**Background**

Builders of small automatic machines (pick-and-place heads, feeders, light vertical axes) need a compact AC servo motor that holds its load when power fails and knows its angle at power-up. The machines, drives and cable sets exist already. The maker is a motor manufacturer with pressing, casting, moulding, machining, winding and clean assembly, and the usual suppliers of formed metal, plastics, rubber, electronics and standard parts.

**Goals**

- 200 W from a 200 V three-phase drive: 0.637 N m at 3000 rpm, 2.23 N m peak, 6000 rpm at most. The drive gives 1.6 A continuously and 5.8 A peak.
- A holding brake on 24 V DC ±10 % that holds the rated torque without power. A held shaft may turn 2 degrees at most.
- A serial encoder on 5 V, 24 bits a turn, absolute within the turn.
- 15,000 hours of bearing life at 3000 rpm under full shaft load.
- 50,000 motors a year.

**Constraints**

- Mounting: 60 mm square flange, pilot 50 h7 x 3 mm, four M5 bolts on a 70 mm circle, heads reached from the rear.
- Shaft: 14 h6, 30 mm long from the mounting face, 5 x 5 x 18 mm key, M5 end thread.
- Shaft load: 245 N radial at 25 mm from the mounting face, with 74 N thrust either way.
- At most 125 mm behind the mounting face, and 1.6 kg.
- The body stays within the flange's square. Connectors sit on one side and stand at most 16 mm proud as delivered.
- Cable plugs: six-way for power and brake, two M2 screws 22 mm apart; five-way for the encoder, two M2 screws 12.2 mm apart.
- IP67 with plugs fitted, except where the shaft comes out.
- Repairs are done at the maker's works.

# The design

**200 W inside a 60 mm square**

The flange fixes the cross-section, so length is what I have to spend. Motor, brake and encoder must share 125 mm, and the shaft load wants its bearings far apart.

I start with the winding. Ten poles keep the back iron thin. With an ordinary distributed winding they need at least 30 slots, a pitch of only 3.7 mm at a 35 mm bore, and overlapping end turns of some 15 mm at each end. I use twelve slots with one coil on each tooth. The end turns then need 5.5 mm at each end. The distributed winding would add about 19 mm to a motor that comes out at 110 mm, and miss the limit.

A one-piece stator would have to be wound through slot openings of about 1.5 mm. I split it into twelve T-shaped segments, wind each in the open, and bond them into a steel ring. The room beside a tooth is 5 mm long and 2.2 to 3.5 mm thick, about 14.2 mm². Eighty turns of 0.375 mm wire put 8.8 mm² of copper there, a fill of 0.62.

The drive sets the turns. I estimate 0.444 N m/A with 80, to be confirmed by test. Then 1.6 A gives 0.71 N m, and 5.8 A would give 2.58 N m before saturation. The voltage between lines at 6000 rpm is 0.444/√3 x 628 = 161 V. Sixty turns would give 0.53 N m at 1.6 A, too little; a hundred would generate 201 V at top speed and leave the drive nothing to work with.

The stack is 63 sheets of 0.35 mm, 22 mm long. At 1.6 A the copper makes 3 x 1.6² x 3.56 = 27 W cold, so the wound stator is cast in filled epoxy and its ring is shrunk into an aluminium frame, which passes the heat to the flange. The grip is 0.09 mm on diameter.

The rotor has ten loaf-shaped neodymium magnets on flats of a laminated core, under a glass wrap, with 0.5 mm of air to the stator. A 2.9 g magnet at 6000 rpm pulls outward with about 18 N on a bond of 197 mm², so the wrap is a second safeguard.

**Bearings, and where the brake goes**

The front bearing's middle lies 29.5 mm behind the radial load and the rear one's 80 mm further back. The front bearing takes 245 x 109.5/80 = 335 N, the rear one 90 N. A wave spring of 100 N pushes the rear outer ring forward, so outward thrust puts 174 N on the front bearing. A 6202 then lasts about 20,000 h at 3000 rpm. A 6002, with the same bore and 3 mm less outside, gives about 9,000 h and fails.

The front outer ring is bonded against the flange's lip and backed by a retaining ring. Its inner ring is held between the shaft's shoulder and a pressed collar. Thrust either way is therefore carried at the front, and the rear bearing can slide as the shaft warms. The shaft is C45, turned and ground; bending at the front bearing is about 22 MPa, doubled by the press fit's notch, where C45 endures some 250 MPa.

The brake could sit behind the rear bearing. The code disc would then hang some 40 mm behind that bearing and share its room with lining dust. With the brake between the bearings, the disc is 14.5 mm behind the middle of the rear one, and a wall and a lip seal keep dust out.

**A brake that grips enough and still lets go**

Six springs, each 4.4 N/mm and compressed 4 mm, give 106 N. They push a steel armature against a friction disc, and the disc against a fixed plate. Two faces at a mean radius of 17 mm and a friction of 0.3 hold 2 x 0.3 x 106 x 0.017 = 1.08 N m. One face would hold 0.54 N m, below the rated torque, so the disc has to float on its hub.

Stronger springs would cost release. The coil takes 24²/96 = 6 W. I estimate that, hot and at 21.6 V, it still pulls the armature in across 0.22 mm. The gap is set at 0.12 mm by three parts ground or faced to thickness: the armature (3 mm), the disc (3 mm) and spacers of 6.12 mm. About 0.1 mm is left for wear, give or take 0.03 mm for the three thicknesses. That suits holding, not routine braking; how many emergency stops it allows has to be worked out from the lining's wear rate and the load's inertia.

**Reading 24 bits**

A magnet and sensor chip at the shaft's end would be shorter, but falls well short of 24 bits. I use a reflective glass disc of 30 mm with an absolute track. Centring it within 0.003 mm at a 12.5 mm radius still leaves 0.24 mrad, some 640 counts. Each motor is therefore run against a master encoder and its error table stored on the board. The board's memory, serial driver and 3.3 V regulator aren't in the model yet. A shim picked under the disc's hub sets the optical gap to 1.0 mm.

**Five body sections**

One deep pot from flange to encoder would be 81 mm deep. At 1.5° of draft a 54 mm mouth has lost 3.5 mm of diameter at the brake's far end, 68 mm in, which leaves the 50 mm brake 0.2 mm all round. It would also bury the wiring. I cut the body into flange (12 mm), stator frame (20), middle bracket (20), brake housing (41) and encoder cover (17).

The first four are die-cast in A380, which 50,000 a year supports, with 0.5 mm of stock on machined faces. In iron they would add about 0.5 kg and break the mass limit. The cover is moulded in glass-filled PBT. Turned registers of 55 mm centre the metal sections. The corners are hollowed to R5 for the M5 bolt heads, and M3 screws beside them enter the middle bracket from both ends. O-rings of 1 mm cord lie in 0.8 mm recesses at the three metal joints; a fourth sits under the cover.

The remaining pieces follow their numbers. Laminations are stamped and interlocked in the die. Tooth insulators are moulded. The brake's yoke and hub are pressed from powder, because a coil groove and a square with a keyway come straight from the tool. Bearings, seals, screws, magnets, code disc and receptacles are bought.

**Wiring and building**

The power receptacle is fitted to the middle bracket on the bench. An earth lead runs from it to its own screw on bare metal, and two brake leads pass through a grommet in the bracket's wall. All of this is tested while the bracket is open. Three pins on the receptacle's inner arm later plug into sockets on the stator, led in by a dowel and the register. The encoder's five wires lie in an S, so the cover can be lifted before unplugging.

The rotor stands on its tip. The bracket goes over it, then the brake parts and the rear bearing. The work is turned over for stator, flange and collar. Both bearings are pressed on by their inner rings, with the shaft's far end on an anvil, so no ball is loaded. The brake housing, encoder and cover close the rear.

At the works, four screws open the cover. A new friction disc means pulling the rear bearing and calibrating the encoder again. A cast stator is replaced whole.

**Against the targets**

- Rated and peak torque, 6000 rpm: the estimated 161 V at top speed is within the drive's 200 V. The torques, 0.71 N m for 0.637 and 2.58 for 2.23, aren't shown yet: warm magnets lose about 0.12 % a degree, drag takes more, and the peak leaves out saturation. Both must be worked out warm before release; if they fall short, the stack must grow by a few millimetres. Each adds about 4.5 % of torque but also 7 V at top speed, so the voltage sets the limit before the 15 mm of spare length does. Torque and winding temperature are to be tested. The winding has no sensor, so its protection rests on the drive's overload curve, which must be checked against that temperature.
- Brake torque: met at 1.08 N m against 0.637, with a friction of 0.3. If friction falls to 0.18, a new brake holds 0.65 N m, and one worn by 0.1 mm holds 0.63 N m, just short, so a vertical axis could drop its load. The lining is therefore a phenolic brake compound bought to keep a friction of at least 0.22, new, hot or damp, and each batch is tested for it before discs are pressed: with the 103 N that the springs still give after 0.1 mm of wear, it holds 2 x 0.22 x 103 x 0.017 = 0.77 N m. Holding, with the lining new, hot and damp, and letting go are both to be tested.
- Turn of a held shaft: about 1.0 degree at nominal sizes. It stays below 2 degrees only if the hub's square comes out no more than about 0.06 mm under its 20.98 mm. The general tolerance of 0.2 mm either way could miss that, or leave the disc unable to float. The hub is therefore sized in a die after sintering, and its square is held between 20.96 and 21.00 mm. The disc's hole is 21.04 to 21.12 mm, so the play is 0.04 to 0.16 mm; pressing the hub on to the shaft takes about 0.02 mm of it, and the disc still floats. At the most play the shaft turns about 1.2 degrees in the square and 0.4 between armature and spacers, 1.6 in all. The turn is to be tested.
- Encoder: 24 bits absolute by the chosen sensor; the 5 V serial link stays open until the board's missing circuits are designed in; accuracy to be tested.
- Bearing life: met by calculation, about 20,000 h against 15,000, from an equivalent load of 500 N on a rating of 7.65 kN; grease life to be tested.
- Flange, shaft and plug interfaces: met, with a pilot of 50 h7 x 3, bolts on 70 mm, a shaft of 14 h6 x 30 and M2 threads 22 and 12.2 mm apart, and the body stays within the 60 mm square.
- Length: met, 110 mm behind the face, of 125.
- Mass: met, 1.4 kg of 1.6.
- Connectors: met, 14 mm proud of the 16 allowed, with the encoder's cap on.
- IP67: to be tested. The shaft opening has only the bearing's shield, as the brief allows.
- Volume: the castings, mouldings and stampings suit 50,000 a year.
- Repairs: met at the works, with the limits given above for the friction disc and the stator.

design.py (build123d, millimetres) builds the pieces and their assembly, and ends with product, the parts list, where each made piece names the folder of its shop programs. Its other words: bodies: what moves as one, the first standing still; joins: how the copies of a body hold; joints: a tree, each at 0 in the pose drawn; after: joints that move first; flexible: thin and springy; stops: copies that meet at the end of a range; springs: their two ends; cables: drawn only; order: each copy with the way it comes from, and how far; show: about six seconds of the product at work; stands: false if it is held, hung or bolted down; mounted: what a wall, door or bench holds; set: formed after fitting; carries: the load of its use; yearly: how many are made in a year; spec: the ratings, loads, sizes and flows of such a product; drives: what moves each axis; tolerances: datums, sizes and fits that matter, by piece. Part 1 of 3:

FILE: design.py
"""AC servo motor, 200 W, 200 V, 60 mm flange, with 24 V holding brake and 24-bit serial encoder."""

import functools
import math

from build123d import *


# Every piece is built along z, which runs from the shaft's tip to the rear; +x is the receptacle side.
# A size that ends in _Z is a depth behind the mounting face.

# ---------------------------------------------------------------- mounting face: 60 mm servo flange
BODY = 60
PLATE_T, PLATE_R = 6, 5
MOUNT_CIRCLE, MOUNT_HOLE, MOUNT_ANGLE = 70, 5.5, 45  # for M5 bolts
PILOT_D, PILOT_H = 49.99, 3  # 50 h7
OPENING_D = 26
EDGE_BREAK = 0.3  # round the mounting face, and at both mouths of its holes
MARK_CIRCLE, MARK_D, MARK_DEPTH = 37.5, 4, 0.2  # ejector marks on the pilot

# ---------------------------------------------------------------- body sections
FRAME_Z, BRACKET_Z, HOUSING_Z, COVER_Z, REAR_Z = 12, 32, 52, 93, 110
FRAME_L, BRACKET_L, HOUSING_L, COVER_L = BRACKET_Z - FRAME_Z, HOUSING_Z - BRACKET_Z, COVER_Z - HOUSING_Z, REAR_Z - COVER_Z
NECK, NECK_BLEND = 59.8, 0.6  # across the flange behind its plate, and its blend into the plate
RELIEF_W, RELIEF_IN, RELIEF_DEPTH = 28, 1, 0.5  # along the brake housing's rear edge, on the marked face
NICK_AT, NICK_W, NICK_DEPTH = 13.75, 1.5, 1.2  # at the end of that relief
HOLLOW_R, EDGE_R = 5, 1.5  # corner hollows about the mounting holes, and their edges
SCREW_CIRCLE, SCREW_OFFSET = 63, 14
TIE_ANGLE, COVER_ANGLE = MOUNT_ANGLE - SCREW_OFFSET, MOUNT_ANGLE + SCREW_OFFSET
POCKET_W, POCKET_DEPTH = 6.8, 3.5  # for the heads of the body screws
RECESS_W, RECESS_Z = 8.2, 101.5  # for the heads of the cover screws
COVER_EDGE_R, COVER_HOLLOW = 0.6, 0.4  # the cover's rear edge, and how much wider its corner hollows are
M3_CLEAR, M3_CORE, M25_CLEAR, M25_CORE, M2_CORE, M5_CORE = 3.4, 2.5, 2.9, 2.05, 1.6, 4.2
STOCK, LEAD_IN = 0.5, 0.4  # machining stock on castings; chamfer at seats
OUTER_DRAFT, LONG_DRAFT, INNER_DRAFT = 1, 0.5, 2
REGISTER_D, REGISTER_L, SPIGOT_D, SPIGOT_L = 55, 3.6, 54.99, 3  # 55 H6/h6
CORD, SEAL_RECESS_D, SEAL_RECESS_DEPTH = 1, 57.7, 0.8  # O-rings 55 x 1
DOWEL_D, DOWEL_L, DOWEL_FIT, DOWEL_PLAY, DOWEL_IN, DOWEL_HOLE_DEPTH = 2.5, 8, 2.48, 2.65, 3.5, 4.5
DOWEL_ROOM = DOWEL_L - DOWEL_IN + 1  # a dowel enters before the spigot does
TIE_THREAD = 8.5
RIB_T, ROOT_R = 2.5, 0.6

# ---------------------------------------------------------------- bearings
FRONT_BEARING, REAR_BEARING = (15, 35, 11), (12, 28, 8)  # 6202 ZZ and 6001 ZZ, clearance C3: bore, outside, width
FRONT_BEARING_Z, REAR_BEARING_Z = -1, 80.5
SEAT_PLAY, BOND_PLAY, SEAT_GRIP = 0.01, 0.02, 0.005  # H7 bores, the rear one sliding and the front one bonded; k5 journals
CIRCLIP_Z = FRONT_BEARING_Z + FRONT_BEARING[2]
CIRCLIP_D, CIRCLIP_T, CIRCLIP_GROOVE, CIRCLIP_W = 37, 1.5, 1.6, 3.4  # DIN 472 for a 35 mm bore
HUB_D, HUB_END_Z, HUB_BEVEL, WELL_D, WELL_Z, FLANGE_RIB_Z = 41, 13, 1, 52.5, 2.5, 9  # inside of the flange
WAVE_D, WAVE_BORE, WAVE_T, WAVE_TURNS, WAVE_GAP, WAVE_SQUEEZE = 27, 21, 0.4, 3, 2.7, 0.2
LIP_SEAL = (10, 17, 3)  # bore, outside, width
LIP_SEAL_Z = REAR_BEARING_Z + REAR_BEARING[2] + WAVE_GAP

# ---------------------------------------------------------------- stator
SLOTS, STATOR_D, STATOR_BORE = 12, 55, 35
SHEET_T, SHEETS = 0.35, 63
STACK_Z, STACK_L = 18.4, SHEETS * SHEET_T
DIMPLE_RISE, DIMPLE_GRIP = 0.5, 0.02  # interlocks of both cores: their height as a share of the sheet, and their interference
TOOTH_DIMPLES, TOOTH_DIMPLE_D = [(20, 0), (22.8, 0)], 1.2
FRAME_BORE, STOP_D, STOP_END = 54.9, 52, STACK_Z - FRAME_Z  # shrunk on the stator ring, tight up to 150 C; the shoulder that the ring stops on
TAB_ANGLES, TAB_D, TAB_W, TAB_L, TAB_PLAY = (90, 225), 53.6, 8, 2.4, 0.3  # two tabs of the resin key the stator into that shoulder
SEGMENT_D, SUPPORT_BORE, SUPPORT_LEAD_IN = 53.4, 53.44, 0.25  # the segments are bonded into the stator ring
TOOTH_W, SLOT_TOP, SLOT_FLOOR, SLOT_R = 5, 18.9, 24.2, 0.5
SHOE_W, SHOE_TIP = 7.6, 17.9
RIDGE_AT, RIDGE_R, RIDGE_PLAY = 25.9, 0.35, 0.02
PEG_AT, PEG_W, PEG_L, PEG_H, PEG_PLAY = 24.9, 0.9, 2.4, 1.4, 0.1
LINER_T, LINER_OVERHANG, LINER_LIP, FLAP_END, FLAP_GAP = 0.19, 1.5, 1.9, 18.4, 0.02
INSULATOR_T, INSULATOR_H, INSULATOR_BORE, INSULATOR_D, SHOULDER_R = 2, 5.5, 35.4, 51.2, 0.5
CHEEK_W, INNER_CHEEK_W, INNER_CHEEK_H = 11.2, 6, 4.2
COIL_FOOT, COIL_TOP, COIL_GAP, COIL_EDGE_R, LEAD_D, LEAD_CIRCLE, LEAD_ANGLE, LEAD_OUT = 19, 24, 0.23, 0.3, 0.7, 45, 7.5, 0.5
RING_BOARD_D, RING_BOARD_BORE, RING_BOARD_T, LEAD_HOLE = 50.8, 36, 1.2, 0.9
RING_BOARD_Z = STACK_Z + STACK_L + INSULATOR_H
PHASE_CIRCLE, PHASE_ANGLES = 39.6, {"W": -13, "V": 0, "U": 13}
SOCKET_D, SOCKET_L, SOCKET_HOLE, PHASE_PIN_D = 1.9, 3, 2, 1
RESIN_D, RESIN_BORE, RESIN_SKIN, RESIN_COVER = 51.6, 35.1, 0.4, 1.2
RESIN_END_Z = RING_BOARD_Z + RING_BOARD_T + RESIN_COVER

# ---------------------------------------------------------------- rotor
POLES, ROTOR_D, ROTOR_SHEET_T, ROTOR_SHEETS = 10, 34, 0.5, 48
ROTOR_Z, ROTOR_L = 17.4, ROTOR_SHEETS * ROTOR_SHEET_T
CORE_D, CORE_BORE, MAGNET_SEAT = 30.6, 17, 14.3
CORE_DIMPLES, CORE_DIMPLE_CIRCLE, CORE_DIMPLE_D = 5, 23, 1.5
MAGNET_W, MAGNET_T, MAGNET_EDGE, MAGNET_PLAY = 8.2, 2.5, 0.9, 0.1
WRAP_BORE = 31.8
BALANCE_D, BALANCE_BORE, BALANCE_T = 33, 17.2, 1.5

# ---------------------------------------------------------------- shaft: 14 h6, key to JIS B 1301, M5 end thread
SHAFT_D, TIP_Z, STEP_Z, STEP_L, STEP_R = 14, -30, -3, 0.5, 0.8
NOSE_COLLAR_D, NOSE_COLLAR_T, NOSE_COLLAR_GRIP = 19.5, 1.5, 0.025  # before the front bearing
KEY_W, KEY_L, KEYWAY_DEPTH, KEYWAY_W = 5, 18, 3, 4.98  # keyway 5 P9
END_THREAD, END_DRILL, END_SINK = 8, 12, 6.2
COLLAR_D, WAIST_D, HUB_BORE, HUB_LEAD_IN, HUB_GRIP, KNURL_GRIP = 19.5, 16, 14.6, 0.3, 0.025, 0.05
HUB_PIN_TIP, HUB_PIN_DEPTH = 8.5, 7.5  # the pin that keys the brake hub
TAIL_Z, TAIL_THREAD, TAIL_DRILL, TAIL_SINK = 98.9, 7.5, 10, 4

# ---------------------------------------------------------------- middle bracket and brake
BRACKET_BORE_L, BRACKET_ROOM_D, BULKHEAD_Z, BULKHEAD_HOLE = 9, 52.8, 51, 18
GUARD_D, GUARD_H = 21.2, 4.5  # a collar that keeps the leads off the shaft
EARTH_AT, EARTH_ANGLE, EARTH_BOSS_D, EARTH_BOSS_H, EARTH_TIP_ROOM, SPOT_D, LUG_T, LOCK_D, LOCK_T = 14.4, 270, 6.4, 1, 1, 7, 0.6, 7, 0.5
BRAKE_LEAD_AT, BRAKE_LEAD_ANGLE, BRAKE_LEAD_HOLE = 16, 90, 4
GROMMET_D, GROMMET_BORE, GROMMET_L, GROMMET_RIM, GROMMET_RIM_T = 4.1, 2.6, 5.8, 5.5, 0.6
BRAKE_D, BRAKE_CIRCLE, YOKE_PLAY, PUNCH_LAND = 50, 44, 0.15, 0.2
YOKE_Z, YOKE_L, YOKE_BORE, YOKE_THREAD, YOKE_DRILL = 54, 17, 18, 6.5, 8.5
GROOVE_IN, GROOVE_OUT, GROOVE_DEPTH, POTTING_T, COIL_WASHER_T, COIL_WASHER_PLAY = 26, 38, 14, 0.3, 0.25, 0.2
SPACER_ANGLE, SPRING_ANGLE, YOKE_SCREW_ANGLE = 0, 30, 60
SPRINGS, SPRING_D, SPRING_WIRE, SPRING_COILS, SPRING_FREE, SPRING_L, SPRING_HOLE = 6, 3.7, 0.6, 10, 15, 11, 4
BRAKE_GAP, ARMATURE_T, ARMATURE_BORE, NOTCH_W, NOTCH_RELIEF = 0.12, 3, 18, 6.1, 0.3
DISC_D, DISC_T, LINING_BORE, DISC_WEB, DISC_PLAY = 37, 3, 31, 2.4, 0.1
FIXED_PLATE_T, FIXED_PLATE_BORE, PLATE_THREAD, PLATE_DRILL = 2.5, 30, 8.5, 10.5
SPACER_D, SPACER_BORE, SPACER_L = 6, 3.2, BRAKE_GAP + ARMATURE_T + DISC_T
ARMATURE_Z = YOKE_Z + YOKE_L + BRAKE_GAP
DISC_Z = ARMATURE_Z + ARMATURE_T
FIXED_PLATE_Z = DISC_Z + DISC_T
BRAKE_HUB_Z, BRAKE_HUB_L, BRAKE_HUB_W, BRAKE_HUB_R = 74.6, 5, 20.98, 3  # the square is held between 20.96 and 21.00
HUB_KEYWAY_W, HUB_KEYWAY_TO, HUB_KEYWAY_ANGLE = 2.6, 8.8, 45  # toward a corner, where the wall is thickest
HUB_PIN_Z = BRAKE_HUB_Z + BRAKE_HUB_L / 2

# ---------------------------------------------------------------- brake housing and encoder
HOUSING_ROOM_D, END_WALL_Z, BEARING_BOSS_D, HOUSING_RIB_Z = 54, 89.5, 34.5, 85
COVER_SPIGOT_D, COVER_SPIGOT_BORE, COVER_SPIGOT_L = 54.75, 49.5, 3.5
COVER_GROOVE_D, COVER_GROOVE_AT, COVER_GROOVE_W = 53.5, 1, 1.4
NOSE_D, NOSE_H, NOSE_HOLE = 24, 2, 12
BOSS_D, BOSS_H = 7, 2
COVER_THREAD, COVER_DRILL = 8.5, 10.5
COVER_BORE, COVER_WALL = 55, 2
CORING_D, CORING_DEPTH = 3.6, 14.5
ENCODER_D, ENCODER_CIRCLE, ENCODER_ANGLE, BASE_WALL, BASE_H, BASE_BOSS_D, BASE_PLAY = 45, 39, 60, 1.6, 9, 5.8, 0.15
BOARD_T, BOARD_PEGS, BOARD_PEG_D, BOARD_PEG_H, BOARD_PEG_HOLE = 1.6, (120, 215), 1.6, 1.4, 2.2  # the board can be set 0.3 each way
ENCODER_BOARD_Z, ENCODER_BOARD_D, ENCODER_BOARD_BORE, BOARD_SCREW_HOLE = COVER_Z + BASE_H, 46, 8, 3.1
DISC_HUB_Z, DISC_HUB_D, DISC_HUB_T, DISC_HUB_L, DISC_HUB_PLAY = 95.5, 20, 3.5, 5.4, 0.01
SHIM_D, SHIM_BORE, SHIM_T = 8, 4, 0.5  # picked in steps of 0.1 for an optical gap of 1.0 +-0.05
DISC_HUB_FLOOR = TAIL_Z + SHIM_T - DISC_HUB_Z
CODE_D, CODE_BORE, CODE_T, CODE_PLAY = 30, 12, 1, 0.3  # the play is the room for centring the track
SENSOR_AT, SENSOR_W, SENSOR_T = 12.5, 5, 1
PLUG_AT, PLUG_W, PLUG_L, PLUG_H, PLUG_PITCH = (-1, -11), 7, 5, 2.9, 1

# ---------------------------------------------------------------- receptacles and their caps
GASKET_T, GASKET_GAP, FOOT_D = 1, 0.8, 4.6  # two feet on each receptacle set the squeeze of its gasket
POWER_Y, POWER_Z, POWER_W, POWER_L, POWER_T, POWER_R = 1.5, 43, 28.7, 17, 2.3, 2
POWER_PINS_Z, POWER_PITCH, POWER_WINDOW, POWER_WINDOW_R, POWER_SCREWS, POWER_SCREW_Z = 47.8, 2.5, (16.6, 5), 2, 22, 43
POWER_TAIL, POWER_THREAD, POWER_DRILL, PLUG_SCREW_HOLE = 3, 3.6, 4.3, 2.4  # two more threads, beside the contacts, take the screws of the cable's plug
ARM_X, ARM_W, ARM_Z, ARM_T, ARM_HEAD_L, ARM_HEAD_T, PHASE_PIN_L = 11.8, 11.6, 50.1, 1.4, 4.5, 2.9, 2.9  # the receptacle's inner arm
BRAKE_PLUG_W, BRAKE_PLUG_L, BRAKE_PLUG_T, BRAKE_PLUG_OUT, BRAKE_PLUG_GRIP, BRAKE_PITCH = 3.2, 4.5, 1.4, 1.2, 0.04, 1.2
SIGNAL_Y, SIGNAL_Z, SIGNAL_W, SIGNAL_L, SIGNAL_T, SIGNAL_R = 8.5, 101.8, 20.5, 15.2, 3.1, 2.5
SHROUD_W, SHROUD_L, SHROUD_H, SHROUD_R, TOWER_L, TRAY_H = 16, 13, 6.8, 1.5, 6.6, 3
SIGNAL_PINS_Z, SIGNAL_PITCH, SIGNAL_WINDOW, SIGNAL_SCREWS, SIGNAL_SCREW_Z = 105, 1.5, (9, 3.6), 8, 99.2
SIGNAL_MOUTH, SIGNAL_NUTS, SIGNAL_NUT_DEPTH = (8.4, 3.2), 12.2, 5  # two M2 inserts take the screws of the cable's plug
SIGNAL_TAIL, TAPPING_PILOT, TAPPING_DEPTH, SIGNAL_RIB_AT, SIGNAL_RIB_W = 4.5, 1.75, 5.3, 23.6, 4.6
CAP_WALL, CAP_GRIP, NUB_D, NUB_H, LID_WALL = 1.2, 0.4, 6, 2.2, 0.8
POWER_X = BODY / 2 - (POWER_Z - BRACKET_Z + STOCK) * math.tan(math.radians(LONG_DRAFT))
SIGNAL_X = BODY / 2 - (SIGNAL_Z - COVER_Z) * math.tan(math.radians(OUTER_DRAFT))


# ================================================================ shared sketches
def polar(radius, angle):
    return radius * math.cos(math.radians(angle)), radius * math.sin(math.radians(angle))


def spots(circle, count, angle):
    """Evenly spaced points on a pitch circle."""
    return [polar(circle / 2, angle + k * 360 / count) for k in range(count)]


def slope(angle):
    return math.tan(math.radians(angle))


TIES, COVER_SCREWS = spots(SCREW_CIRCLE, 4, TIE_ANGLE), spots(SCREW_CIRCLE, 4, COVER_ANGLE)
MOUNTS = spots(MOUNT_CIRCLE, 4, MOUNT_ANGLE)
DOWEL = COVER_SCREWS[1]
SPACERS, YOKE_SCREWS = spots(BRAKE_CIRCLE, 3, SPACER_ANGLE), spots(BRAKE_CIRCLE, 3, YOKE_SCREW_ANGLE)
SPRING_SPOTS = spots(BRAKE_CIRCLE, SPRINGS, SPRING_ANGLE)
ENCODER_SCREWS = spots(ENCODER_CIRCLE, 3, ENCODER_ANGLE)
BOARD_PEG_SPOTS = [polar((ENCODER_D - BASE_WALL) / 2 - 1, a) for a in BOARD_PEGS]
EARTH, BRAKE_LEAD = polar(EARTH_AT, EARTH_ANGLE), polar(BRAKE_LEAD_AT, BRAKE_LEAD_ANGLE)
LEADS = [polar(LEAD_CIRCLE / 2, k * 360 / SLOTS + side * LEAD_ANGLE) for k in range(SLOTS) for side in (-1, 1)]
PHASES = {name: polar(PHASE_CIRCLE / 2, angle) for name, angle in PHASE_ANGLES.items()}
POWER_SCREW_YS = [POWER_Y + side * POWER_SCREWS / 2 for side in (-1, 1)]
POWER_THREADS = [(y, z) for z in (POWER_SCREW_Z, POWER_PINS_Z) for y in POWER_SCREW_YS]
SIGNAL_SCREW_YS = [SIGNAL_Y + side * SIGNAL_SCREWS / 2 for side in (-1, 1)]
ROTOR_DIMPLES = spots(CORE_DIMPLE_CIRCLE, CORE_DIMPLES, 0)


def half_section(*points):
    """The half section of a round feature, from (diameter, z) corners."""
    with BuildSketch(Plane.XZ) as section:
        with BuildLine():
            Polyline([(d / 2, z) for d, z in points], close=True)
        make_face()
    return section.sketch


def circles(places, d, z):
    with BuildSketch(Plane.XY.offset(z)) as sketch:
        with Locations(*places):
            Circle(d / 2)
    return sketch.sketch


def ring(outside, inside, z=0):
    with BuildSketch(Plane.XY.offset(z)) as sketch:
        Circle(outside / 2)
        Circle(inside / 2, mode=Mode.SUBTRACT)
    return sketch.sketch


def body_outline(width, z, hollow=HOLLOW_R):
    """The square body with its corners hollowed for the mounting bolts."""
    reach = BODY / 3
    with BuildSketch(Plane.XY.offset(z)) as sketch:
        Rectangle(width, width)
        pitch = 2 * (MOUNTS[0][0] - hollow) + reach
        with GridLocations(pitch, pitch, 2, 2):
            RectangleRounded(reach, reach, hollow, mode=Mode.SUBTRACT)
        fillet([v for v in sketch.vertices() if max(abs(v.X), abs(v.Y)) > width / 2 - 0.01], EDGE_R)
    return sketch.sketch


def head_pockets(z):
    """Four pockets round the body screws, each open to the nearest side."""
    x, y = TIES[0]
    with BuildSketch(Plane.XY.offset(z)) as sketch:
        with PolarLocations(0, 4):
            with Locations((x + POCKET_W / 2, y)):
                SlotCenterToCenter(POCKET_W, POCKET_W)
    return sketch.sketch


def ribs(inner, outer, count, angle, z):
    with BuildSketch(Plane.XY.offset(z)) as sketch:
        with PolarLocations((inner + outer) / 4, count, angle):
            Rectangle((outer - inner) / 2, RIB_T)
    return sketch.sketch


def stator_tabs(d, width, z):
    with BuildSketch(Plane.XY.offset(z)) as sketch:
        with Locations(*[Rot(Z=angle) * Pos(X=SLOT_FLOOR) for angle in TAB_ANGLES]):
            Rectangle(d / 2, width, align=(Align.MIN, Align.CENTER))
        Circle(d / 2, mode=Mode.INTERSECT)
    return sketch.sketch


def interlocked(section, thickness, places, d, last):
    """A core's sheet with half-sheared pegs that the die presses into the pits of the next; the last sheet of a pack has plain holes."""
    with BuildPart() as sheet:
        extrude(section, thickness)
        extrude(circles(places, d, 0), thickness if last else DIMPLE_RISE * thickness, mode=Mode.SUBTRACT)
        if not last:
            extrude(circles(places, d + DIMPLE_GRIP, thickness), DIMPLE_RISE * thickness)
    return sheet.part


def drilled(place, z, way, d, depth, thread=None, length=0):
    """A blind hole with its drill point, from z along way (1 or -1); its thread is plain, at the major diameter."""
    mouth = [(thread, 0), (thread, length), (d, length)] if thread else [(d, 0)]
    with BuildPart() as hole:
        revolve(half_section(*[(w, z + way * h) for w, h in [(0, 0), *mouth, (d, depth), (0, depth + d / 2 * slope(20))]]), Axis.Z)
    return Pos(*place) * hole.part


def roots(builder, z, beyond=0):
    """The edges round a floor at z, outside the diameter beyond."""
    return [edge for edge in builder.edges() if all(abs((edge @ t).Z - z) < 0.001 for t in (0, 0.4, 1)) and math.hypot((edge @ 0).X, (edge @ 0).Y) > beyond / 2]


def side_plane(x, y, z, draft=0):
    """A plane on the receptacle side: its x runs across the motor, its y to the rear."""
    return Plane((x, y, z), x_dir=(0, 1, 0), z_dir=(1, 0, slope(draft)))


def spigot_section(z, length, d=SPIGOT_D):
    """Corners of a turned face at z with its chamfered spigot, from outside in."""
    return [(2 * BODY, z), (d, z), (d, z + length - LEAD_IN), (d - 2 * LEAD_IN, z + length)]


def register_section(bore):
    """Corners of a bore's mouth at z = 0 with the recess for its O-ring."""
    return [(SEAL_RECESS_D, 0), (SEAL_RECESS_D, SEAL_RECESS_DEPTH), (bore + 0.4, SEAL_RECESS_DEPTH), (bore, SEAL_RECESS_DEPTH + 0.35)]


# ================================================================ housing
@functools.cache
def flange_casting():
    with BuildPart() as casting:
        # the neck, with a blend that runs out at the plate's sides
        extrude(circles([(0, 0)], 2 * BODY, PLATE_T), -1)
        extrude(body_outline(NECK, PLATE_T), FRAME_Z + STOCK - PLATE_T, taper=OUTER_DRAFT)
        fillet([edge for edge in roots(casting, PLATE_T) if edge.length < BODY], NECK_BLEND)
        with BuildSketch(Plane.XY.offset(PLATE_T)) as plate:
            RectangleRounded(BODY, BODY, PLATE_R)
        extrude(amount=FRAME_Z, taper=OUTER_DRAFT, mode=Mode.INTERSECT)
        extrude(plate.sketch, -PLATE_T - STOCK, taper=OUTER_DRAFT)
        extrude(circles([(0, 0)], PILOT_D + 3 * STOCK, -STOCK), STOCK - PILOT_H, taper=2 * INNER_DRAFT)
        extrude(circles([(0, 0)], SPIGOT_D + 2.5 * STOCK, FRAME_Z + STOCK), SPIGOT_L - STOCK, taper=INNER_DRAFT)
        top, lean = FRAME_Z + SPIGOT_L, 2 * slope(INNER_DRAFT)
        seat = FRONT_BEARING[1] - 2 * STOCK
        revolve(half_section((0, top), (WELL_D, top), (WELL_D - lean * (top - WELL_Z), WELL_Z + 1), (WELL_D - lean * (top - WELL_Z) - 2, WELL_Z),
                             (HUB_D + lean * (HUB_END_Z - WELL_Z) + 2, WELL_Z), (HUB_D + lean * (HUB_END_Z - WELL_Z), WELL_Z + 1), (HUB_D, HUB_END_Z - HUB_BEVEL),
                             (HUB_D - 2 * HUB_BEVEL, HUB_END_Z), (seat, HUB_END_Z), (seat - 0.7, FRONT_BEARING_Z + STOCK), (OPENING_D - 2 * STOCK, FRONT_BEARING_Z + STOCK),
                             (OPENING_D - 3 * STOCK, -PILOT_H), (0, -PILOT_H)), Axis.Z, mode=Mode.SUBTRACT)
        extrude(ribs(HUB_D - 2, WELL_D + 2, 4, MOUNT_ANGLE, WELL_Z), FLANGE_RIB_Z - WELL_Z, taper=INNER_DRAFT)
        fillet(roots(casting, WELL_Z), ROOT_R)
        extrude(head_pockets(-STOCK), POCKET_DEPTH + STOCK, taper=INNER_DRAFT, mode=Mode.SUBTRACT)
        extrude(circles(spots(MARK_CIRCLE, 4, MOUNT_ANGLE), MARK_D, -PILOT_H), MARK_DEPTH, taper=15, mode=Mode.SUBTRACT)
    return casting.part


def make_front_flange():
    seat, groove_end = FRONT_BEARING[1] + BOND_PLAY, CIRCLIP_Z + CIRCLIP_GROOVE
    with BuildPart() as flange:
        add(flange_casting())
        # mounting face and pilot
        revolve(half_section((2 * BODY, 0), (PILOT_D, 0), (PILOT_D, LEAD_IN - PILOT_H), (PILOT_D - 2 * LEAD_IN, -PILOT_H), (2 * BODY, -PILOT_H)), Axis.Z, mode=Mode.SUBTRACT)
        # rear face and spigot
        end = FRAME_Z + SPIGOT_L
        revolve(half_section(*spigot_section(FRAME_Z, SPIGOT_L), (0, end), (0, end + 1), (2 * BODY, end + 1)), Axis.Z, mode=Mode.SUBTRACT)
        # opening, bearing seat and circlip groove
        revolve(half_section((0, -PILOT_H), (OPENING_D + 2 * LEAD_IN, -PILOT_H), (OPENING_D, LEAD_IN - PILOT_H), (OPENING_D, FRONT_BEARING_Z), (seat, FRONT_BEARING_Z),
                             (seat, CIRCLIP_Z), (CIRCLIP_D, CIRCLIP_Z), (CIRCLIP_D, groove_end), (seat, groove_end), (seat, HUB_END_Z - LEAD_IN),
                             (seat + 2 * LEAD_IN, HUB_END_Z), (0, HUB_END_Z)), Axis.Z, mode=Mode.SUBTRACT)
        chamfer(roots(flange, 0, PILOT_D + 1), EDGE_BREAK)
        extrude(circles(MOUNTS, MOUNT_HOLE, 0), PLATE_T, mode=Mode.SUBTRACT)
        chamfer(flange.edges(Select.LAST).filter_by(GeomType.CIRCLE), EDGE_BREAK)
        extrude(circles(TIES, M3_CLEAR, 0), FRAME_Z, mode=Mode.SUBTRACT)
        add(drilled(DOWEL, FRAME_Z, -1, DOWEL_FIT, DOWEL_HOLE_DEPTH), mode=Mode.SUBTRACT)
    return flange.part


@functools.cache
def frame_casting():
    mouth, front, back, end = FRAME_BORE - STOCK, REGISTER_L - STOCK, STOP_END + STOCK, FRAME_L + STOCK
    with BuildPart() as casting:
        extrude(body_outline(BODY, -STOCK), FRAME_L + 2 * STOCK, taper=LONG_DRAFT)
        revolve(half_section((0, -STOCK), (mouth, -STOCK), (mouth - 0.2, front), (STOP_D + 0.2, front), (STOP_D, back), (mouth - 0.7, back), (mouth, end), (0, end)), Axis.Z, mode=Mode.SUBTRACT)
        extrude(stator_tabs(TAB_D + STOCK, TAB_W + TAB_PLAY, front), back - front, taper=OUTER_DRAFT, mode=Mode.SUBTRACT)
    return casting.part


def frame_bore():
    """(diameter, z) through the frame: the register for the flange, the shoulder, then the seat of the stator; an O-ring recess at each end."""
    return [*register_section(REGISTER_D), (REGISTER_D, REGISTER_L), (STOP_D - 1, REGISTER_L), (STOP_D - 1, STOP_END), (FRAME_BORE, STOP_END),
            *[(d, FRAME_L - z) for d, z in register_section(FRAME_BORE)[::-1]]]


def make_stator_frame():
    with BuildPart() as frame:
        add(frame_casting())
        # both faces and the bore
        revolve(half_section((0, -1), (2 * BODY, -1), (2 * BODY, 0), *frame_bore(), (2 * BODY, FRAME_L), (2 * BODY, FRAME_L + 1), (0, FRAME_L + 1)), Axis.Z, mode=Mode.SUBTRACT)
        extrude(circles(TIES, M3_CLEAR, 0), FRAME_L, mode=Mode.SUBTRACT)
        extrude(circles([DOWEL], DOWEL_PLAY, 0), FRAME_L, mode=Mode.SUBTRACT)
    return frame.part


@functools.cache
def bracket_casting():
    wall, back, end = BULKHEAD_Z - BRACKET_Z, YOKE_Z - BRACKET_Z + STOCK, BRACKET_L + SPIGOT_L + STOCK
    bore, room = REGISTER_D - 2 * STOCK, BRACKET_ROOM_D - 2 * slope(INNER_DRAFT) * (wall - BRACKET_BORE_L)
    with BuildPart() as casting:
        extrude(body_outline(BODY, -STOCK), BRACKET_L + 2 * STOCK, taper=LONG_DRAFT)
        extrude(circles([(0, 0)], SPIGOT_D + 2.5 * STOCK, BRACKET_L + STOCK), SPIGOT_L, taper=INNER_DRAFT)
        revolve(half_section((0, -STOCK), (bore, -STOCK), (bore - 0.6, BRACKET_BORE_L - STOCK), (BRACKET_ROOM_D, BRACKET_BORE_L - STOCK), (room, wall),
                             (GUARD_D + 0.4, wall), (GUARD_D, wall - GUARD_H), (BULKHEAD_HOLE + 0.6, wall - GUARD_H), (BULKHEAD_HOLE, back), (0, back)), Axis.Z, mode=Mode.SUBTRACT)
        revolve(half_section((0, back), (BRAKE_D - 2 * STOCK, back), (BRAKE_D - 1.5 * STOCK, end), (0, end)), Axis.Z, mode=Mode.SUBTRACT)
        fillet(roots(casting, wall), ROOT_R)
        extrude(circles([EARTH], EARTH_BOSS_D + 0.3, wall), -EARTH_BOSS_H - STOCK, taper=4)
    return casting.part


def make_middle_bracket():
    wall, back, end, pilot = BULKHEAD_Z - BRACKET_Z, YOKE_Z - BRACKET_Z, BRACKET_L + SPIGOT_L, BRAKE_D + YOKE_PLAY
    with BuildPart() as bracket:
        add(bracket_casting())
        # front face, and the register that takes the stator's end
        revolve(half_section((0, -1), (2 * BODY, -1), (2 * BODY, 0), (REGISTER_D + 0.6, 0), (REGISTER_D, 0.3), (REGISTER_D, BRACKET_BORE_L), (0, BRACKET_BORE_L)), Axis.Z, mode=Mode.SUBTRACT)
        # rear face, spigot and the seat of the brake yoke
        revolve(half_section(*spigot_section(BRACKET_L, SPIGOT_L), (pilot + 0.6, end), (pilot, end - 0.3), (pilot, back), (0, back), (0, end + 1), (2 * BODY, end + 1)), Axis.Z, mode=Mode.SUBTRACT)
        extrude(circles(TIES, M3_CORE, 0), BRACKET_L, mode=Mode.SUBTRACT)
        extrude(circles(TIES, 3, 0), TIE_THREAD, mode=Mode.SUBTRACT)
        extrude(circles(TIES, 3, BRACKET_L), -TIE_THREAD, mode=Mode.SUBTRACT)
        extrude(circles(YOKE_SCREWS, M3_CLEAR, back), wall - back, mode=Mode.SUBTRACT)
        extrude(circles([EARTH], 3, back), wall - EARTH_BOSS_H - back, mode=Mode.SUBTRACT)
        extrude(circles([BRAKE_LEAD], BRAKE_LEAD_HOLE, back), wall - back, mode=Mode.SUBTRACT)
        # the earth lug's seat is spot-faced, and stays free of paint
        extrude(circles([EARTH], SPOT_D, wall - EARTH_BOSS_H), -2 * STOCK, mode=Mode.SUBTRACT)
        add([drilled(DOWEL, z, way, DOWEL_FIT, DOWEL_HOLE_DEPTH) for z, way in ((0, 1), (BRACKET_L, -1))], mode=Mode.SUBTRACT)
        # window of the power receptacle; its threads are blind, so that no water gets past the gasket
        with BuildSketch(side_plane(BODY / 2, POWER_Y, POWER_PINS_Z - BRACKET_Z)):
            RectangleRounded(*POWER_WINDOW, POWER_WINDOW_R)
        extrude(amount=-8, mode=Mode.SUBTRACT)
        add([side_plane(BODY / 2, y, z - BRACKET_Z).location * drilled((0, 0), 0, -1, M2_CORE, POWER_DRILL, 2, POWER_THREAD) for y, z in POWER_THREADS], mode=Mode.SUBTRACT)
    return bracket.part


@functools.cache
def housing_casting():
    wall, boss, seal, back = END_WALL_Z - HOUSING_Z, REAR_BEARING_Z - HOUSING_Z, LIP_SEAL_Z - HOUSING_Z, HOUSING_L + STOCK
    room, seat, end = HOUSING_ROOM_D - 2 * slope(1.5) * wall, REAR_BEARING[1] - 2 * STOCK, back + COVER_SPIGOT_L
    with BuildPart() as casting:
        extrude(body_outline(BODY, -STOCK), HOUSING_L + 2 * STOCK, taper=LONG_DRAFT)
        revolve(half_section((COVER_SPIGOT_D + 2.5 * STOCK, back), (COVER_SPIGOT_D + 2 * STOCK, end), (COVER_SPIGOT_BORE - STOCK, end), (COVER_SPIGOT_BORE - 2 * STOCK, back)), Axis.Z)
        extrude(circles([(0, 0)], NOSE_D + 2.5 * STOCK, back), NOSE_H, taper=2 * INNER_DRAFT)
        revolve(half_section((0, -STOCK), (HOUSING_ROOM_D, -STOCK), (room, wall - 1.5), (room - 3, wall), (BEARING_BOSS_D + 2.6, wall), (BEARING_BOSS_D + 0.6, wall - 1),
                             (BEARING_BOSS_D, boss), (seat, boss), (seat - 0.6, seal - STOCK), (LIP_SEAL[1] - 2 * STOCK, seal - STOCK), (LIP_SEAL[1] - 3 * STOCK, seal + LIP_SEAL[2] - STOCK),
                             (NOSE_HOLE - 2 * STOCK, seal + LIP_SEAL[2] - STOCK), (NOSE_HOLE - 3 * STOCK, back + NOSE_H), (0, back + NOSE_H)), Axis.Z, mode=Mode.SUBTRACT)
        extrude(ribs(BEARING_BOSS_D - 2, HOUSING_ROOM_D, 6, SPRING_ANGLE, wall), HOUSING_RIB_Z - END_WALL_Z, taper=3)
        extrude(circles(ENCODER_SCREWS, BOSS_D, wall + 0.5), -BOSS_H - 0.5, taper=5)
        fillet(roots(casting, wall), ROOT_R)
        extrude(head_pockets(back), -POCKET_DEPTH - STOCK, taper=INNER_DRAFT, mode=Mode.SUBTRACT)
        for x, width, depth in ((0, RELIEF_W, RELIEF_DEPTH), (NICK_AT, NICK_W, NICK_DEPTH)):
            with BuildSketch(Plane.XY.offset(back)):
                with Locations((x, BODY / 2 - back * slope(LONG_DRAFT))):
                    RectangleRounded(width, 2 * RELIEF_IN, RELIEF_DEPTH)
            extrude(amount=-depth - STOCK, taper=INNER_DRAFT, mode=Mode.SUBTRACT)
    return casting.part


def make_brake_housing():
    boss, seal, seat = REAR_BEARING_Z - HOUSING_Z, LIP_SEAL_Z - HOUSING_Z, REAR_BEARING[1] + SEAT_PLAY
    end, nose, groove = HOUSING_L + COVER_SPIGOT_L, HOUSING_L + NOSE_H, HOUSING_L + COVER_GROOVE_AT
    with BuildPart() as housing:
        add(housing_casting())
        # front face and register
        revolve(half_section((0, -1), (2 * BODY, -1), (2 * BODY, 0), *register_section(REGISTER_D), (REGISTER_D, REGISTER_L), (HOUSING_ROOM_D - 1, REGISTER_L + 1), (0, REGISTER_L + 1)), Axis.Z, mode=Mode.SUBTRACT)
        # seats of the rear bearing and the lip seal
        revolve(half_section((0, boss), (seat + 2 * LEAD_IN, boss), (seat, boss + LEAD_IN), (seat, seal), (LIP_SEAL[1] + 2 * LEAD_IN, seal), (LIP_SEAL[1], seal + LEAD_IN), (LIP_SEAL[1], seal + LIP_SEAL[2]),
                             (NOSE_HOLE, seal + LIP_SEAL[2]), (NOSE_HOLE, end), (0, end)), Axis.Z, mode=Mode.SUBTRACT)
        # rear face, the cover's spigot, and the floor and pilot of the encoder
        revolve(half_section(*spigot_section(HOUSING_L, COVER_SPIGOT_L, COVER_SPIGOT_D), (COVER_SPIGOT_BORE, end), (COVER_SPIGOT_BORE, HOUSING_L), *spigot_section(HOUSING_L, NOSE_H, NOSE_D)[1:],
                             (0, nose), (0, end + 1), (2 * BODY, end + 1)), Axis.Z, mode=Mode.SUBTRACT)
        extrude(ring(BODY, COVER_GROOVE_D, groove), COVER_GROOVE_W, mode=Mode.SUBTRACT)
        extrude(circles(TIES, M3_CLEAR, 0), HOUSING_L, mode=Mode.SUBTRACT)
        extrude(circles(ENCODER_SCREWS, 2.5, HOUSING_L), END_WALL_Z - BOSS_H - COVER_Z, mode=Mode.SUBTRACT)
        add([drilled(place, HOUSING_L, -1, M25_CORE, COVER_DRILL, 2.5, COVER_THREAD) for place in COVER_SCREWS], mode=Mode.SUBTRACT)
        add(drilled(DOWEL, 0, 1, DOWEL_PLAY, DOWEL_ROOM), mode=Mode.SUBTRACT)
    return housing.part


def cover_recesses(z):
    """Four recesses that take the corner off beside each cover screw."""
    x, y = COVER_SCREWS[0]
    with BuildSketch(Plane.XY.offset(z)) as sketch:
        with PolarLocations(0, 4):
            with Locations((x, y + RECESS_W / 2)):
                SlotCenterToCenter(RECESS_W, RECESS_W, rotation=90)
    return sketch.sketch


@functools.cache
def cover_shell():
    """The cover without the openings in its side."""
    floor, seat, inner = RECESS_Z - COVER_Z, COVER_SPIGOT_L + 0.5, COVER_L - COVER_WALL
    with BuildPart() as shell:
        extrude(body_outline(BODY, 0, HOLLOW_R + COVER_HOLLOW), COVER_L, taper=OUTER_DRAFT)
        fillet(shell.edges().group_by(Axis.Z)[-1], COVER_EDGE_R)
        revolve(half_section((0, 0), (COVER_BORE + 0.8, 0), (COVER_BORE + 0.04, 0.7), (COVER_BORE - 0.04, seat), (COVER_BORE - 0.5, inner - 1), (COVER_BORE - 2.5, inner), (0, inner)), Axis.Z, mode=Mode.SUBTRACT)
        # the wall swells inward behind each recess
        with BuildPart(mode=Mode.PRIVATE) as swells:
            extrude(circles(COVER_SCREWS, RECESS_W + 2 * COVER_WALL, inner + 0.5), floor - COVER_WALL - inner - 0.5, taper=OUTER_DRAFT)
            extrude(circles([(0, 0)], COVER_BORE + 1, 0), COVER_L, mode=Mode.INTERSECT)
        add(swells.part)
        # a rib behind each screw of the receptacle
        with BuildSketch(Plane.XY.offset(inner + 0.5)):
            with Locations(*[(SIGNAL_RIB_AT, y) for y in SIGNAL_SCREW_YS]):
                Rectangle(BODY / 2 - COVER_WALL / 2 - SIGNAL_RIB_AT, SIGNAL_RIB_W, align=(Align.MIN, Align.CENTER))
        extrude(amount=seat - inner - 0.5, taper=LONG_DRAFT)
        extrude(cover_recesses(COVER_L), floor - COVER_L, taper=OUTER_DRAFT, mode=Mode.SUBTRACT)
        extrude(circles(COVER_SCREWS, M25_CLEAR + 0.15, 0), floor, taper=LONG_DRAFT, mode=Mode.SUBTRACT)
        extrude(circles(TIES, CORING_D, 0), CORING_DEPTH, taper=OUTER_DRAFT, mode=Mode.SUBTRACT)
    return shell.part


def cover_openings():
    """The window and the two blind pilot holes of the encoder receptacle."""
    with BuildPart() as openings:
        with BuildSketch(side_plane(BODY / 2, SIGNAL_Y, SIGNAL_PINS_Z - COVER_Z)):
            RectangleRounded(*SIGNAL_WINDOW, 1)
        extrude(amount=-7, taper=OUTER_DRAFT)
        with BuildSketch(side_plane(BODY / 2, SIGNAL_Y, SIGNAL_SCREW_Z - COVER_Z)):
            with GridLocations(SIGNAL_SCREWS, 0, 2, 1):
                Circle(TAPPING_PILOT / 2 + 0.03)
        extrude(amount=-TAPPING_DEPTH, taper=LONG_DRAFT)
    return openings.part


def make_encoder_cover():
    with BuildPart() as cover:
        add(cover_shell())
        add(cover_openings(), mode=Mode.SUBTRACT)
    return cover.part


# ================================================================ shaft and rotor
def shaft_outline():
    """(diameter, z) along the shaft from its tip; each step has a lead-in."""
    front, rear = FRONT_BEARING[0] + SEAT_GRIP, REAR_BEARING[0] + SEAT_GRIP
    core, hub, tail, c = CORE_BORE + KNURL_GRIP, HUB_BORE + HUB_GRIP, LIP_SEAL[0], LEAD_IN
    core_end, rear_end = ROTOR_Z + ROTOR_L + BALANCE_T + 1, REAR_BEARING_Z + REAR_BEARING[2] + 0.5
    return [(SHAFT_D - 2 * c, TIP_Z), (SHAFT_D, TIP_Z + c), (SHAFT_D, STEP_Z), (front, STEP_Z + STEP_L), (front, CIRCLIP_Z), (COLLAR_D, CIRCLIP_Z),
            (COLLAR_D, ROTOR_Z - BALANCE_T), (core, ROTOR_Z - BALANCE_T), (core, core_end - 1), (WAIST_D, core_end),
            (WAIST_D, BRAKE_HUB_Z), (hub, BRAKE_HUB_Z), (hub, REAR_BEARING_Z - HUB_LEAD_IN), (hub - 2 * HUB_LEAD_IN, REAR_BEARING_Z), (rear, REAR_BEARING_Z),
            (rear, rear_end - c), (rear - 2 * c, rear_end), (tail, rear_end), (tail, TAIL_Z - c), (tail - 2 * c, TAIL_Z)]


def key_outline(width, past=0):
    """The key seen from above: square at the tip, round at its inner end."""
    with BuildSketch(Plane((0, SHAFT_D / 2 - KEYWAY_DEPTH, TIP_Z), x_dir=(0, 0, 1), z_dir=(0, 1, 0))) as sketch:
        with Locations((KEY_L - KEY_W / 2, 0)):
            Circle(width / 2)
            Rectangle(KEY_L - KEY_W / 2 + past, width, align=(Align.MAX, Align.CENTER))
    return sketch.sketch


def make_shaft():
    with BuildPart() as shaft:
        revolve(half_section((0, TIP_Z), *shaft_outline(), (0, TAIL_Z)), Axis.Z)
        fillet(roots(shaft, STEP_Z), STEP_R)
        extrude(key_outline(KEYWAY_W, past=1), KEY_W, mode=Mode.SUBTRACT)
        add(Plane.ZX.location * drilled((HUB_PIN_Z, 0), (HUB_BORE + HUB_GRIP) / 2, -1, DOWEL_FIT, HUB_PIN_DEPTH), mode=Mode.SUBTRACT)
        add([drilled((0, 0), TIP_Z, 1, M5_CORE, END_DRILL, 5, END_THREAD), drilled((0, 0), TAIL_Z, -1, M3_CORE, TAIL_DRILL, 3, TAIL_THREAD)], mode=Mode.SUBTRACT)
        for z, way, sink in ((TIP_Z, 1, END_SINK), (TAIL_Z, -1, TAIL_SINK)):  # 60 degree centres
            revolve(half_section((0, z), (sink, z), (0, z + way * sink / 2 * slope(60))), Axis.Z, mode=Mode.SUBTRACT)
    return shaft.part


def make_shaft_collar():
    """Pressed on behind the output end; it locks the front bearing's inner ring against the shaft's shoulder."""
    bore, c = FRONT_BEARING[0] + SEAT_GRIP - NOSE_COLLAR_GRIP, 0.2
    with BuildPart() as collar:
        revolve(half_section((bore, 0), (NOSE_COLLAR_D - 2 * c, 0), (NOSE_COLLAR_D, c), (NOSE_COLLAR_D, NOSE_COLLAR_T), (bore, NOSE_COLLAR_T)), Axis.Z)
    return collar.part


def make_key():
    with BuildPart() as key:
        extrude(key_outline(KEY_W), KEY_W)
        chamfer(key.edges().group_by(Axis.Y)[-1], 0.25)
    return key.part


def core_section():
    with BuildSketch() as sketch:
        Circle(CORE_D / 2)
        Circle(CORE_BORE / 2, mode=Mode.SUBTRACT)
        with PolarLocations(MAGNET_SEAT, POLES):
            Rectangle(MAGNET_T, MAGNET_W + MAGNET_PLAY, align=(Align.MIN, Align.CENTER), mode=Mode.SUBTRACT)
    return sketch.sketch


def make_rotor_lamination():
    return interlocked(core_section(), ROTOR_SHEET_T, ROTOR_DIMPLES, CORE_DIMPLE_D, last=False)


def make_rotor_end_lamination():
    return interlocked(core_section(), ROTOR_SHEET_T, ROTOR_DIMPLES, CORE_DIMPLE_D, last=True)


def make_balance_plate():
    with BuildPart() as plate:
        extrude(ring(BALANCE_D, BALANCE_BORE), BALANCE_T)
    return plate.part


def magnet_section():
    """A loaf: thin edges give a nearly sinusoidal field."""
    edge, half = MAGNET_SEAT + MAGNET_EDGE, MAGNET_W / 2
    with BuildSketch() as sketch:
        with BuildLine():
            Polyline((edge, half), (MAGNET_SEAT, half), (MAGNET_SEAT, -half), (edge, -half))
            ThreePointArc((edge, -half), (MAGNET_SEAT + MAGNET_T, 0), (edge, half))
        make_face()
    return sketch.sketch


def make_magnet():
    with BuildPart() as magnet:
        extrude(magnet_section(), ROTOR_L, dir=(0, 0, 1))
    return magnet.part


def make_magnet_wrap():
    with BuildPart() as wrap:
        extrude(ring(ROTOR_D, WRAP_BORE), ROTOR_L)
        with PolarLocations(0, POLES):
            add(make_magnet(), mode=Mode.SUBTRACT)
    return wrap.part


# ================================================================ stator
def segment_section():
    """One tooth with its share of the yoke; a ridge on one edge locks into the groove of the next."""
    half, far = 180 / SLOTS, STATOR_D
    with BuildSketch() as sketch:
        Circle(SEGMENT_D / 2)
        Circle(STATOR_BORE / 2, mode=Mode.SUBTRACT)
        side = [(STATOR_BORE / 4, SHOE_W / 2), (SHOE_TIP, SHOE_W / 2), (SLOT_TOP, TOOTH_W / 2), (SLOT_FLOOR, TOOTH_W / 2), (SLOT_FLOOR, SLOT_FLOOR * slope(half)), polar(far, half)]
        Polygon(*[(x, -y) for x, y in side], *side[::-1], align=None, mode=Mode.INTERSECT)
        fillet([v for v in sketch.vertices() if math.dist((v.X, abs(v.Y)), (SLOT_FLOOR, TOOTH_W / 2)) < 0.01], SLOT_R)
        with Locations(polar(RIDGE_AT, half)):
            Circle(RIDGE_R)
        with Locations(polar(RIDGE_AT, -half)):
            Circle(RIDGE_R + RIDGE_PLAY, mode=Mode.SUBTRACT)
    return sketch.sketch


def tooth_section():
    """A segment with the slot for its insulator's peg."""
    with BuildSketch() as sketch:
        add(segment_section())
        with Locations((PEG_AT, 0)):
            SlotOverall(PEG_L + PEG_PLAY, PEG_W + PEG_PLAY, rotation=90, mode=Mode.SUBTRACT)
    return sketch.sketch


def make_stator_lamination():
    return interlocked(tooth_section(), SHEET_T, TOOTH_DIMPLES, TOOTH_DIMPLE_D, last=False)


def make_stator_end_lamination():
    return interlocked(tooth_section(), SHEET_T, TOOTH_DIMPLES, TOOTH_DIMPLE_D, last=True)

def make_stator_ring():
    """Bands the twelve segments, closes the yoke across their joints, and is the spigot for the middle bracket."""
    with BuildPart() as band:
        extrude(ring(SPIGOT_D, SUPPORT_BORE), STACK_L)
        chamfer(band.edges().filter_by(GeomType.CIRCLE), SUPPORT_LEAD_IN)
    return band.part


CORE_W, LINER_L = TOOTH_W + 2 * LINER_T, STACK_L + 2 * LINER_OVERHANG
SHOE_ANGLE = math.degrees(math.atan2((SHOE_W - TOOTH_W) / 2, SLOT_TOP - SHOE_TIP))


@functools.cache
def make_tooth_insulator():
    """Sits on the end of a tooth, on z = 0: a saddle for the coil between two cheeks. The liners stand up beside the saddle."""
    flank, half = TOOTH_W / 2, INNER_CHEEK_W / 2
    with BuildPart() as insulator:
        with BuildSketch(Plane.YZ.offset(SLOT_TOP - 0.5)) as saddle:
            Rectangle(TOOTH_W, INSULATOR_T, align=(Align.CENTER, Align.MIN))
            fillet(saddle.vertices().group_by(Axis.Y)[-1], SHOULDER_R)
        extrude(amount=SLOT_FLOOR - SLOT_TOP + 1)
        with BuildSketch():
            with Locations((SLOT_FLOOR, 0)):
                Rectangle(TOOTH_W, CHEEK_W, align=(Align.MIN, Align.CENTER))
            Circle(INSULATOR_D / 2, mode=Mode.INTERSECT)
        extrude(amount=INSULATOR_H, taper=LONG_DRAFT)
        with BuildSketch():
            side = [(INSULATOR_BORE / 2, half), (SLOT_TOP - (half - flank) / slope(SHOE_ANGLE), half), (COIL_FOOT, flank - (COIL_FOOT - SLOT_TOP) * slope(SHOE_ANGLE))]
            Polygon(*[(x, -y) for x, y in side], *side[::-1], align=None)
        extrude(amount=INNER_CHEEK_H, taper=LONG_DRAFT)
        with BuildSketch():
            with Locations((PEG_AT, 0)):
                SlotOverall(PEG_L, PEG_W, rotation=90)
        extrude(amount=-PEG_H, taper=OUTER_DRAFT)
    return insulator.part


def liner_path(gap=FLAP_GAP):
    """The liner's outside: a lip over the shoe, the tooth's flank, the slot's floor, and a flap that parts the coil from its neighbour."""
    lip = polar(LINER_LIP, 180 - SHOE_ANGLE)
    return [(SLOT_TOP + lip[0], TOOTH_W / 2 + lip[1]), (SLOT_TOP, TOOTH_W / 2), (SLOT_FLOOR, TOOTH_W / 2), *[(x, x * slope(180 / SLOTS) - gap) for x in (SLOT_FLOOR, FLAP_END)]]


def folded_film(path):
    with BuildPart() as film:
        with BuildSketch():
            with BuildLine():
                FilletPolyline(path, radius=SLOT_R)
                offset(amount=LINER_T, side=Side.LEFT)
            make_face()
        extrude(amount=LINER_L / 2, both=True)
    return film.part


def make_slot_liner():
    """A film round one side of a coil, centred on z = 0; it overlaps both insulators."""
    return folded_film(liner_path())


def coil_block():
    """The outside of a coil, centred on z = 0: it thickens toward the yoke as the slot widens."""
    with BuildPart() as block:
        for x in (COIL_FOOT, COIL_TOP):
            build = x * slope(180 / SLOTS) - COIL_GAP - CORE_W / 2
            with BuildSketch(Plane.YZ.offset(x)):
                RectangleRounded(CORE_W + 2 * build, STACK_L + 2 * (INSULATOR_T + build), SHOULDER_R + build)
        loft(ruled=True)
        fillet(block.edges().group_by(Axis.X)[-1], COIL_EDGE_R)
    return block.part


def coil_ends():
    """Both ends are doubled back and twisted, and stand through the connection board."""
    with BuildPart() as ends:
        extrude(circles(LEADS[:2], LEAD_D, STACK_L / 2 + INSULATOR_H + RING_BOARD_T + LEAD_OUT), INSULATOR_T + 1 - INSULATOR_H - RING_BOARD_T - LEAD_OUT)
    return ends.part


@functools.cache
def make_stator_coil():
    """80 turns in even layers, as one block"""
    with BuildPart() as coil:
        add(coil_block())
        with BuildSketch(Plane.YZ):
            RectangleRounded(CORE_W, STACK_L + 2 * INSULATOR_T, SHOULDER_R)
        extrude(amount=STATOR_D, mode=Mode.SUBTRACT)
        fillet(coil.faces().sort_by(Axis.X)[-1].inner_wires()[0].edges(), COIL_EDGE_R)
        add(coil_ends())
    return coil.part


def make_stator_resin():
    """Fills the slots and buries the end turns and the connection board, up to the mouths of its sockets; centred on z = 0."""
    half, end = STACK_L / 2, RESIN_END_Z - STACK_Z - STACK_L / 2
    inner, outer = -half - INNER_CHEEK_H - RESIN_SKIN, -half - INSULATOR_H - RESIN_SKIN
    with BuildPart() as tooth:
        add([coil_block(), coil_ends()])
        extrude(segment_section(), half, both=True)
        with BuildSketch():
            side = [(x, x * slope(180 / SLOTS)) for x in (COIL_FOOT, SLOT_FLOOR)]
            Polygon(*[(x, -y) for x, y in side], *side[::-1], align=None)
        extrude(amount=LINER_L / 2, both=True)
        for turn in (Rot(), Rot(X=180)):
            add([turn * folded_film(liner_path(gap=0)), turn * Pos(Z=half) * make_tooth_insulator()])
    with BuildPart() as resin:
        extrude(stator_tabs(TAB_D, TAB_W, -half), -TAB_L)
        chamfer(resin.edges().group_by(Axis.Z)[0], LEAD_IN)
        revolve(half_section((RESIN_BORE, inner), (2 * SLOT_TOP, inner), (2 * COIL_TOP, outer), (RESIN_D, outer), (RESIN_D, end), (RESIN_BORE, end)), Axis.Z)
        with PolarLocations(0, SLOTS):
            add(tooth.part, mode=Mode.SUBTRACT)
        extrude(ring(RING_BOARD_D, RING_BOARD_BORE, half + INSULATOR_H), RING_BOARD_T, mode=Mode.SUBTRACT)
        extrude(circles(PHASES.values(), SOCKET_D, end), -SOCKET_L, mode=Mode.SUBTRACT)
    return resin.part


def make_connection_board():
    with BuildPart() as board:
        extrude(ring(RING_BOARD_D, RING_BOARD_BORE), RING_BOARD_T)
        extrude(circles(LEADS, LEAD_HOLE, 0), RING_BOARD_T, mode=Mode.SUBTRACT)
        extrude(circles(PHASES.values(), SOCKET_HOLE, 0), RING_BOARD_T, mode=Mode.SUBTRACT)
    return board.part


def make_phase_socket():
    """A closed shell with contact fingers inside; its mouth is on z = 0."""
    with BuildPart() as socket:
        revolve(half_section((PHASE_PIN_D + 0.6, 0), (SOCKET_D, 0), (SOCKET_D, -SOCKET_L), (0, -SOCKET_L), (0, 0.15 - SOCKET_L), (PHASE_PIN_D, 0.15 - SOCKET_L), (PHASE_PIN_D, -0.4)), Axis.Z)
    return socket.part


# ================================================================ holding brake
def yoke_blank(stock=0.0):
    """The yoke as pressed: two poles on a back plate."""
    top, floor, c = YOKE_L + stock, YOKE_L - GROOVE_DEPTH, LEAD_IN
    with BuildPart() as blank:
        revolve(half_section((YOKE_BORE, 0), (BRAKE_D - 2 * (c + PUNCH_LAND), 0), (BRAKE_D - 2 * PUNCH_LAND, c), (BRAKE_D, c), (BRAKE_D, top), (GROOVE_OUT, top), (GROOVE_OUT, floor),
                             (GROOVE_IN, floor), (GROOVE_IN, top), (YOKE_BORE, top)), Axis.Z)
    return blank.part


def make_brake_yoke():
    with BuildPart() as yoke:
        add(yoke_blank())
        add([drilled(place, 0, 1, M3_CORE, YOKE_DRILL, 3, YOKE_THREAD) for place in YOKE_SCREWS], mode=Mode.SUBTRACT)
        extrude(circles([EARTH], SPRING_HOLE, 0), EARTH_TIP_ROOM, mode=Mode.SUBTRACT)
        extrude(circles(SPRING_SPOTS, SPRING_HOLE, YOKE_L), BRAKE_GAP - SPRING_L, mode=Mode.SUBTRACT)
        extrude(circles([BRAKE_LEAD], BRAKE_LEAD_HOLE, 0), YOKE_L - GROOVE_DEPTH, mode=Mode.SUBTRACT)
        add([drilled(place, YOKE_L, -1, M3_CORE, PLATE_DRILL, 3, PLATE_THREAD) for place in SPACERS], mode=Mode.SUBTRACT)
    return yoke.part


def make_coil_washer():
    """Keeps the brake coil off the groove's floor and off the edge of the leads' hole."""
    with BuildPart() as washer:
        extrude(ring(GROOVE_OUT - COIL_WASHER_PLAY, GROOVE_IN + COIL_WASHER_PLAY), COIL_WASHER_T)
        extrude(circles([BRAKE_LEAD], GROMMET_BORE, 0), COIL_WASHER_T, mode=Mode.SUBTRACT)
    return washer.part


def make_brake_coil():
    """1410 turns, taped inside and outside, as one block"""
    with BuildPart() as coil:
        extrude(ring(GROOVE_OUT - 2 * POTTING_T, GROOVE_IN + 2 * POTTING_T), GROOVE_DEPTH - COIL_WASHER_T - 2 * POTTING_T)
    return coil.part


def make_brake_potting():
    with BuildPart() as potting:
        extrude(ring(GROOVE_OUT, GROOVE_IN), GROOVE_DEPTH - COIL_WASHER_T - POTTING_T)
        add(make_brake_coil(), mode=Mode.SUBTRACT)
    return potting.part


def make_brake_spring():
    """The room that the coils take when fitted"""
    with BuildPart() as spring:
        extrude(ring(SPRING_D, SPRING_D - 2 * SPRING_WIRE), SPRING_L)
    return spring.part


def make_armature():
    """The flanks of three notches slide on the spacers."""
    with BuildPart() as armature:
        with BuildSketch() as sketch:
            Circle(BRAKE_D / 2)
            with PolarLocations((BRAKE_CIRCLE + NOTCH_W) / 2 - NOTCH_RELIEF, 3, SPACER_ANGLE):
                SlotCenterToCenter(NOTCH_W, NOTCH_W, mode=Mode.SUBTRACT)
            fillet([v for edge in sketch.edges().filter_by(GeomType.LINE) for v in edge.vertices() if math.hypot(v.X, v.Y) > BRAKE_D / 2 - 0.01], 1.5)
            Circle(ARMATURE_BORE / 2, mode=Mode.SUBTRACT)
        extrude(amount=ARMATURE_T)
    return armature.part


def make_fixed_plate():
    with BuildPart() as plate:
        extrude(ring(BRAKE_D, FIXED_PLATE_BORE), FIXED_PLATE_T)
        extrude(circles(SPACERS, M3_CLEAR, 0), FIXED_PLATE_T, mode=Mode.SUBTRACT)
    return plate.part


def hub_square(plane, more=0.0):
    with BuildSketch(plane) as sketch:
        RectangleRounded(BRAKE_HUB_W + more, BRAKE_HUB_W + more, BRAKE_HUB_R + more / 2)
    return sketch.sketch
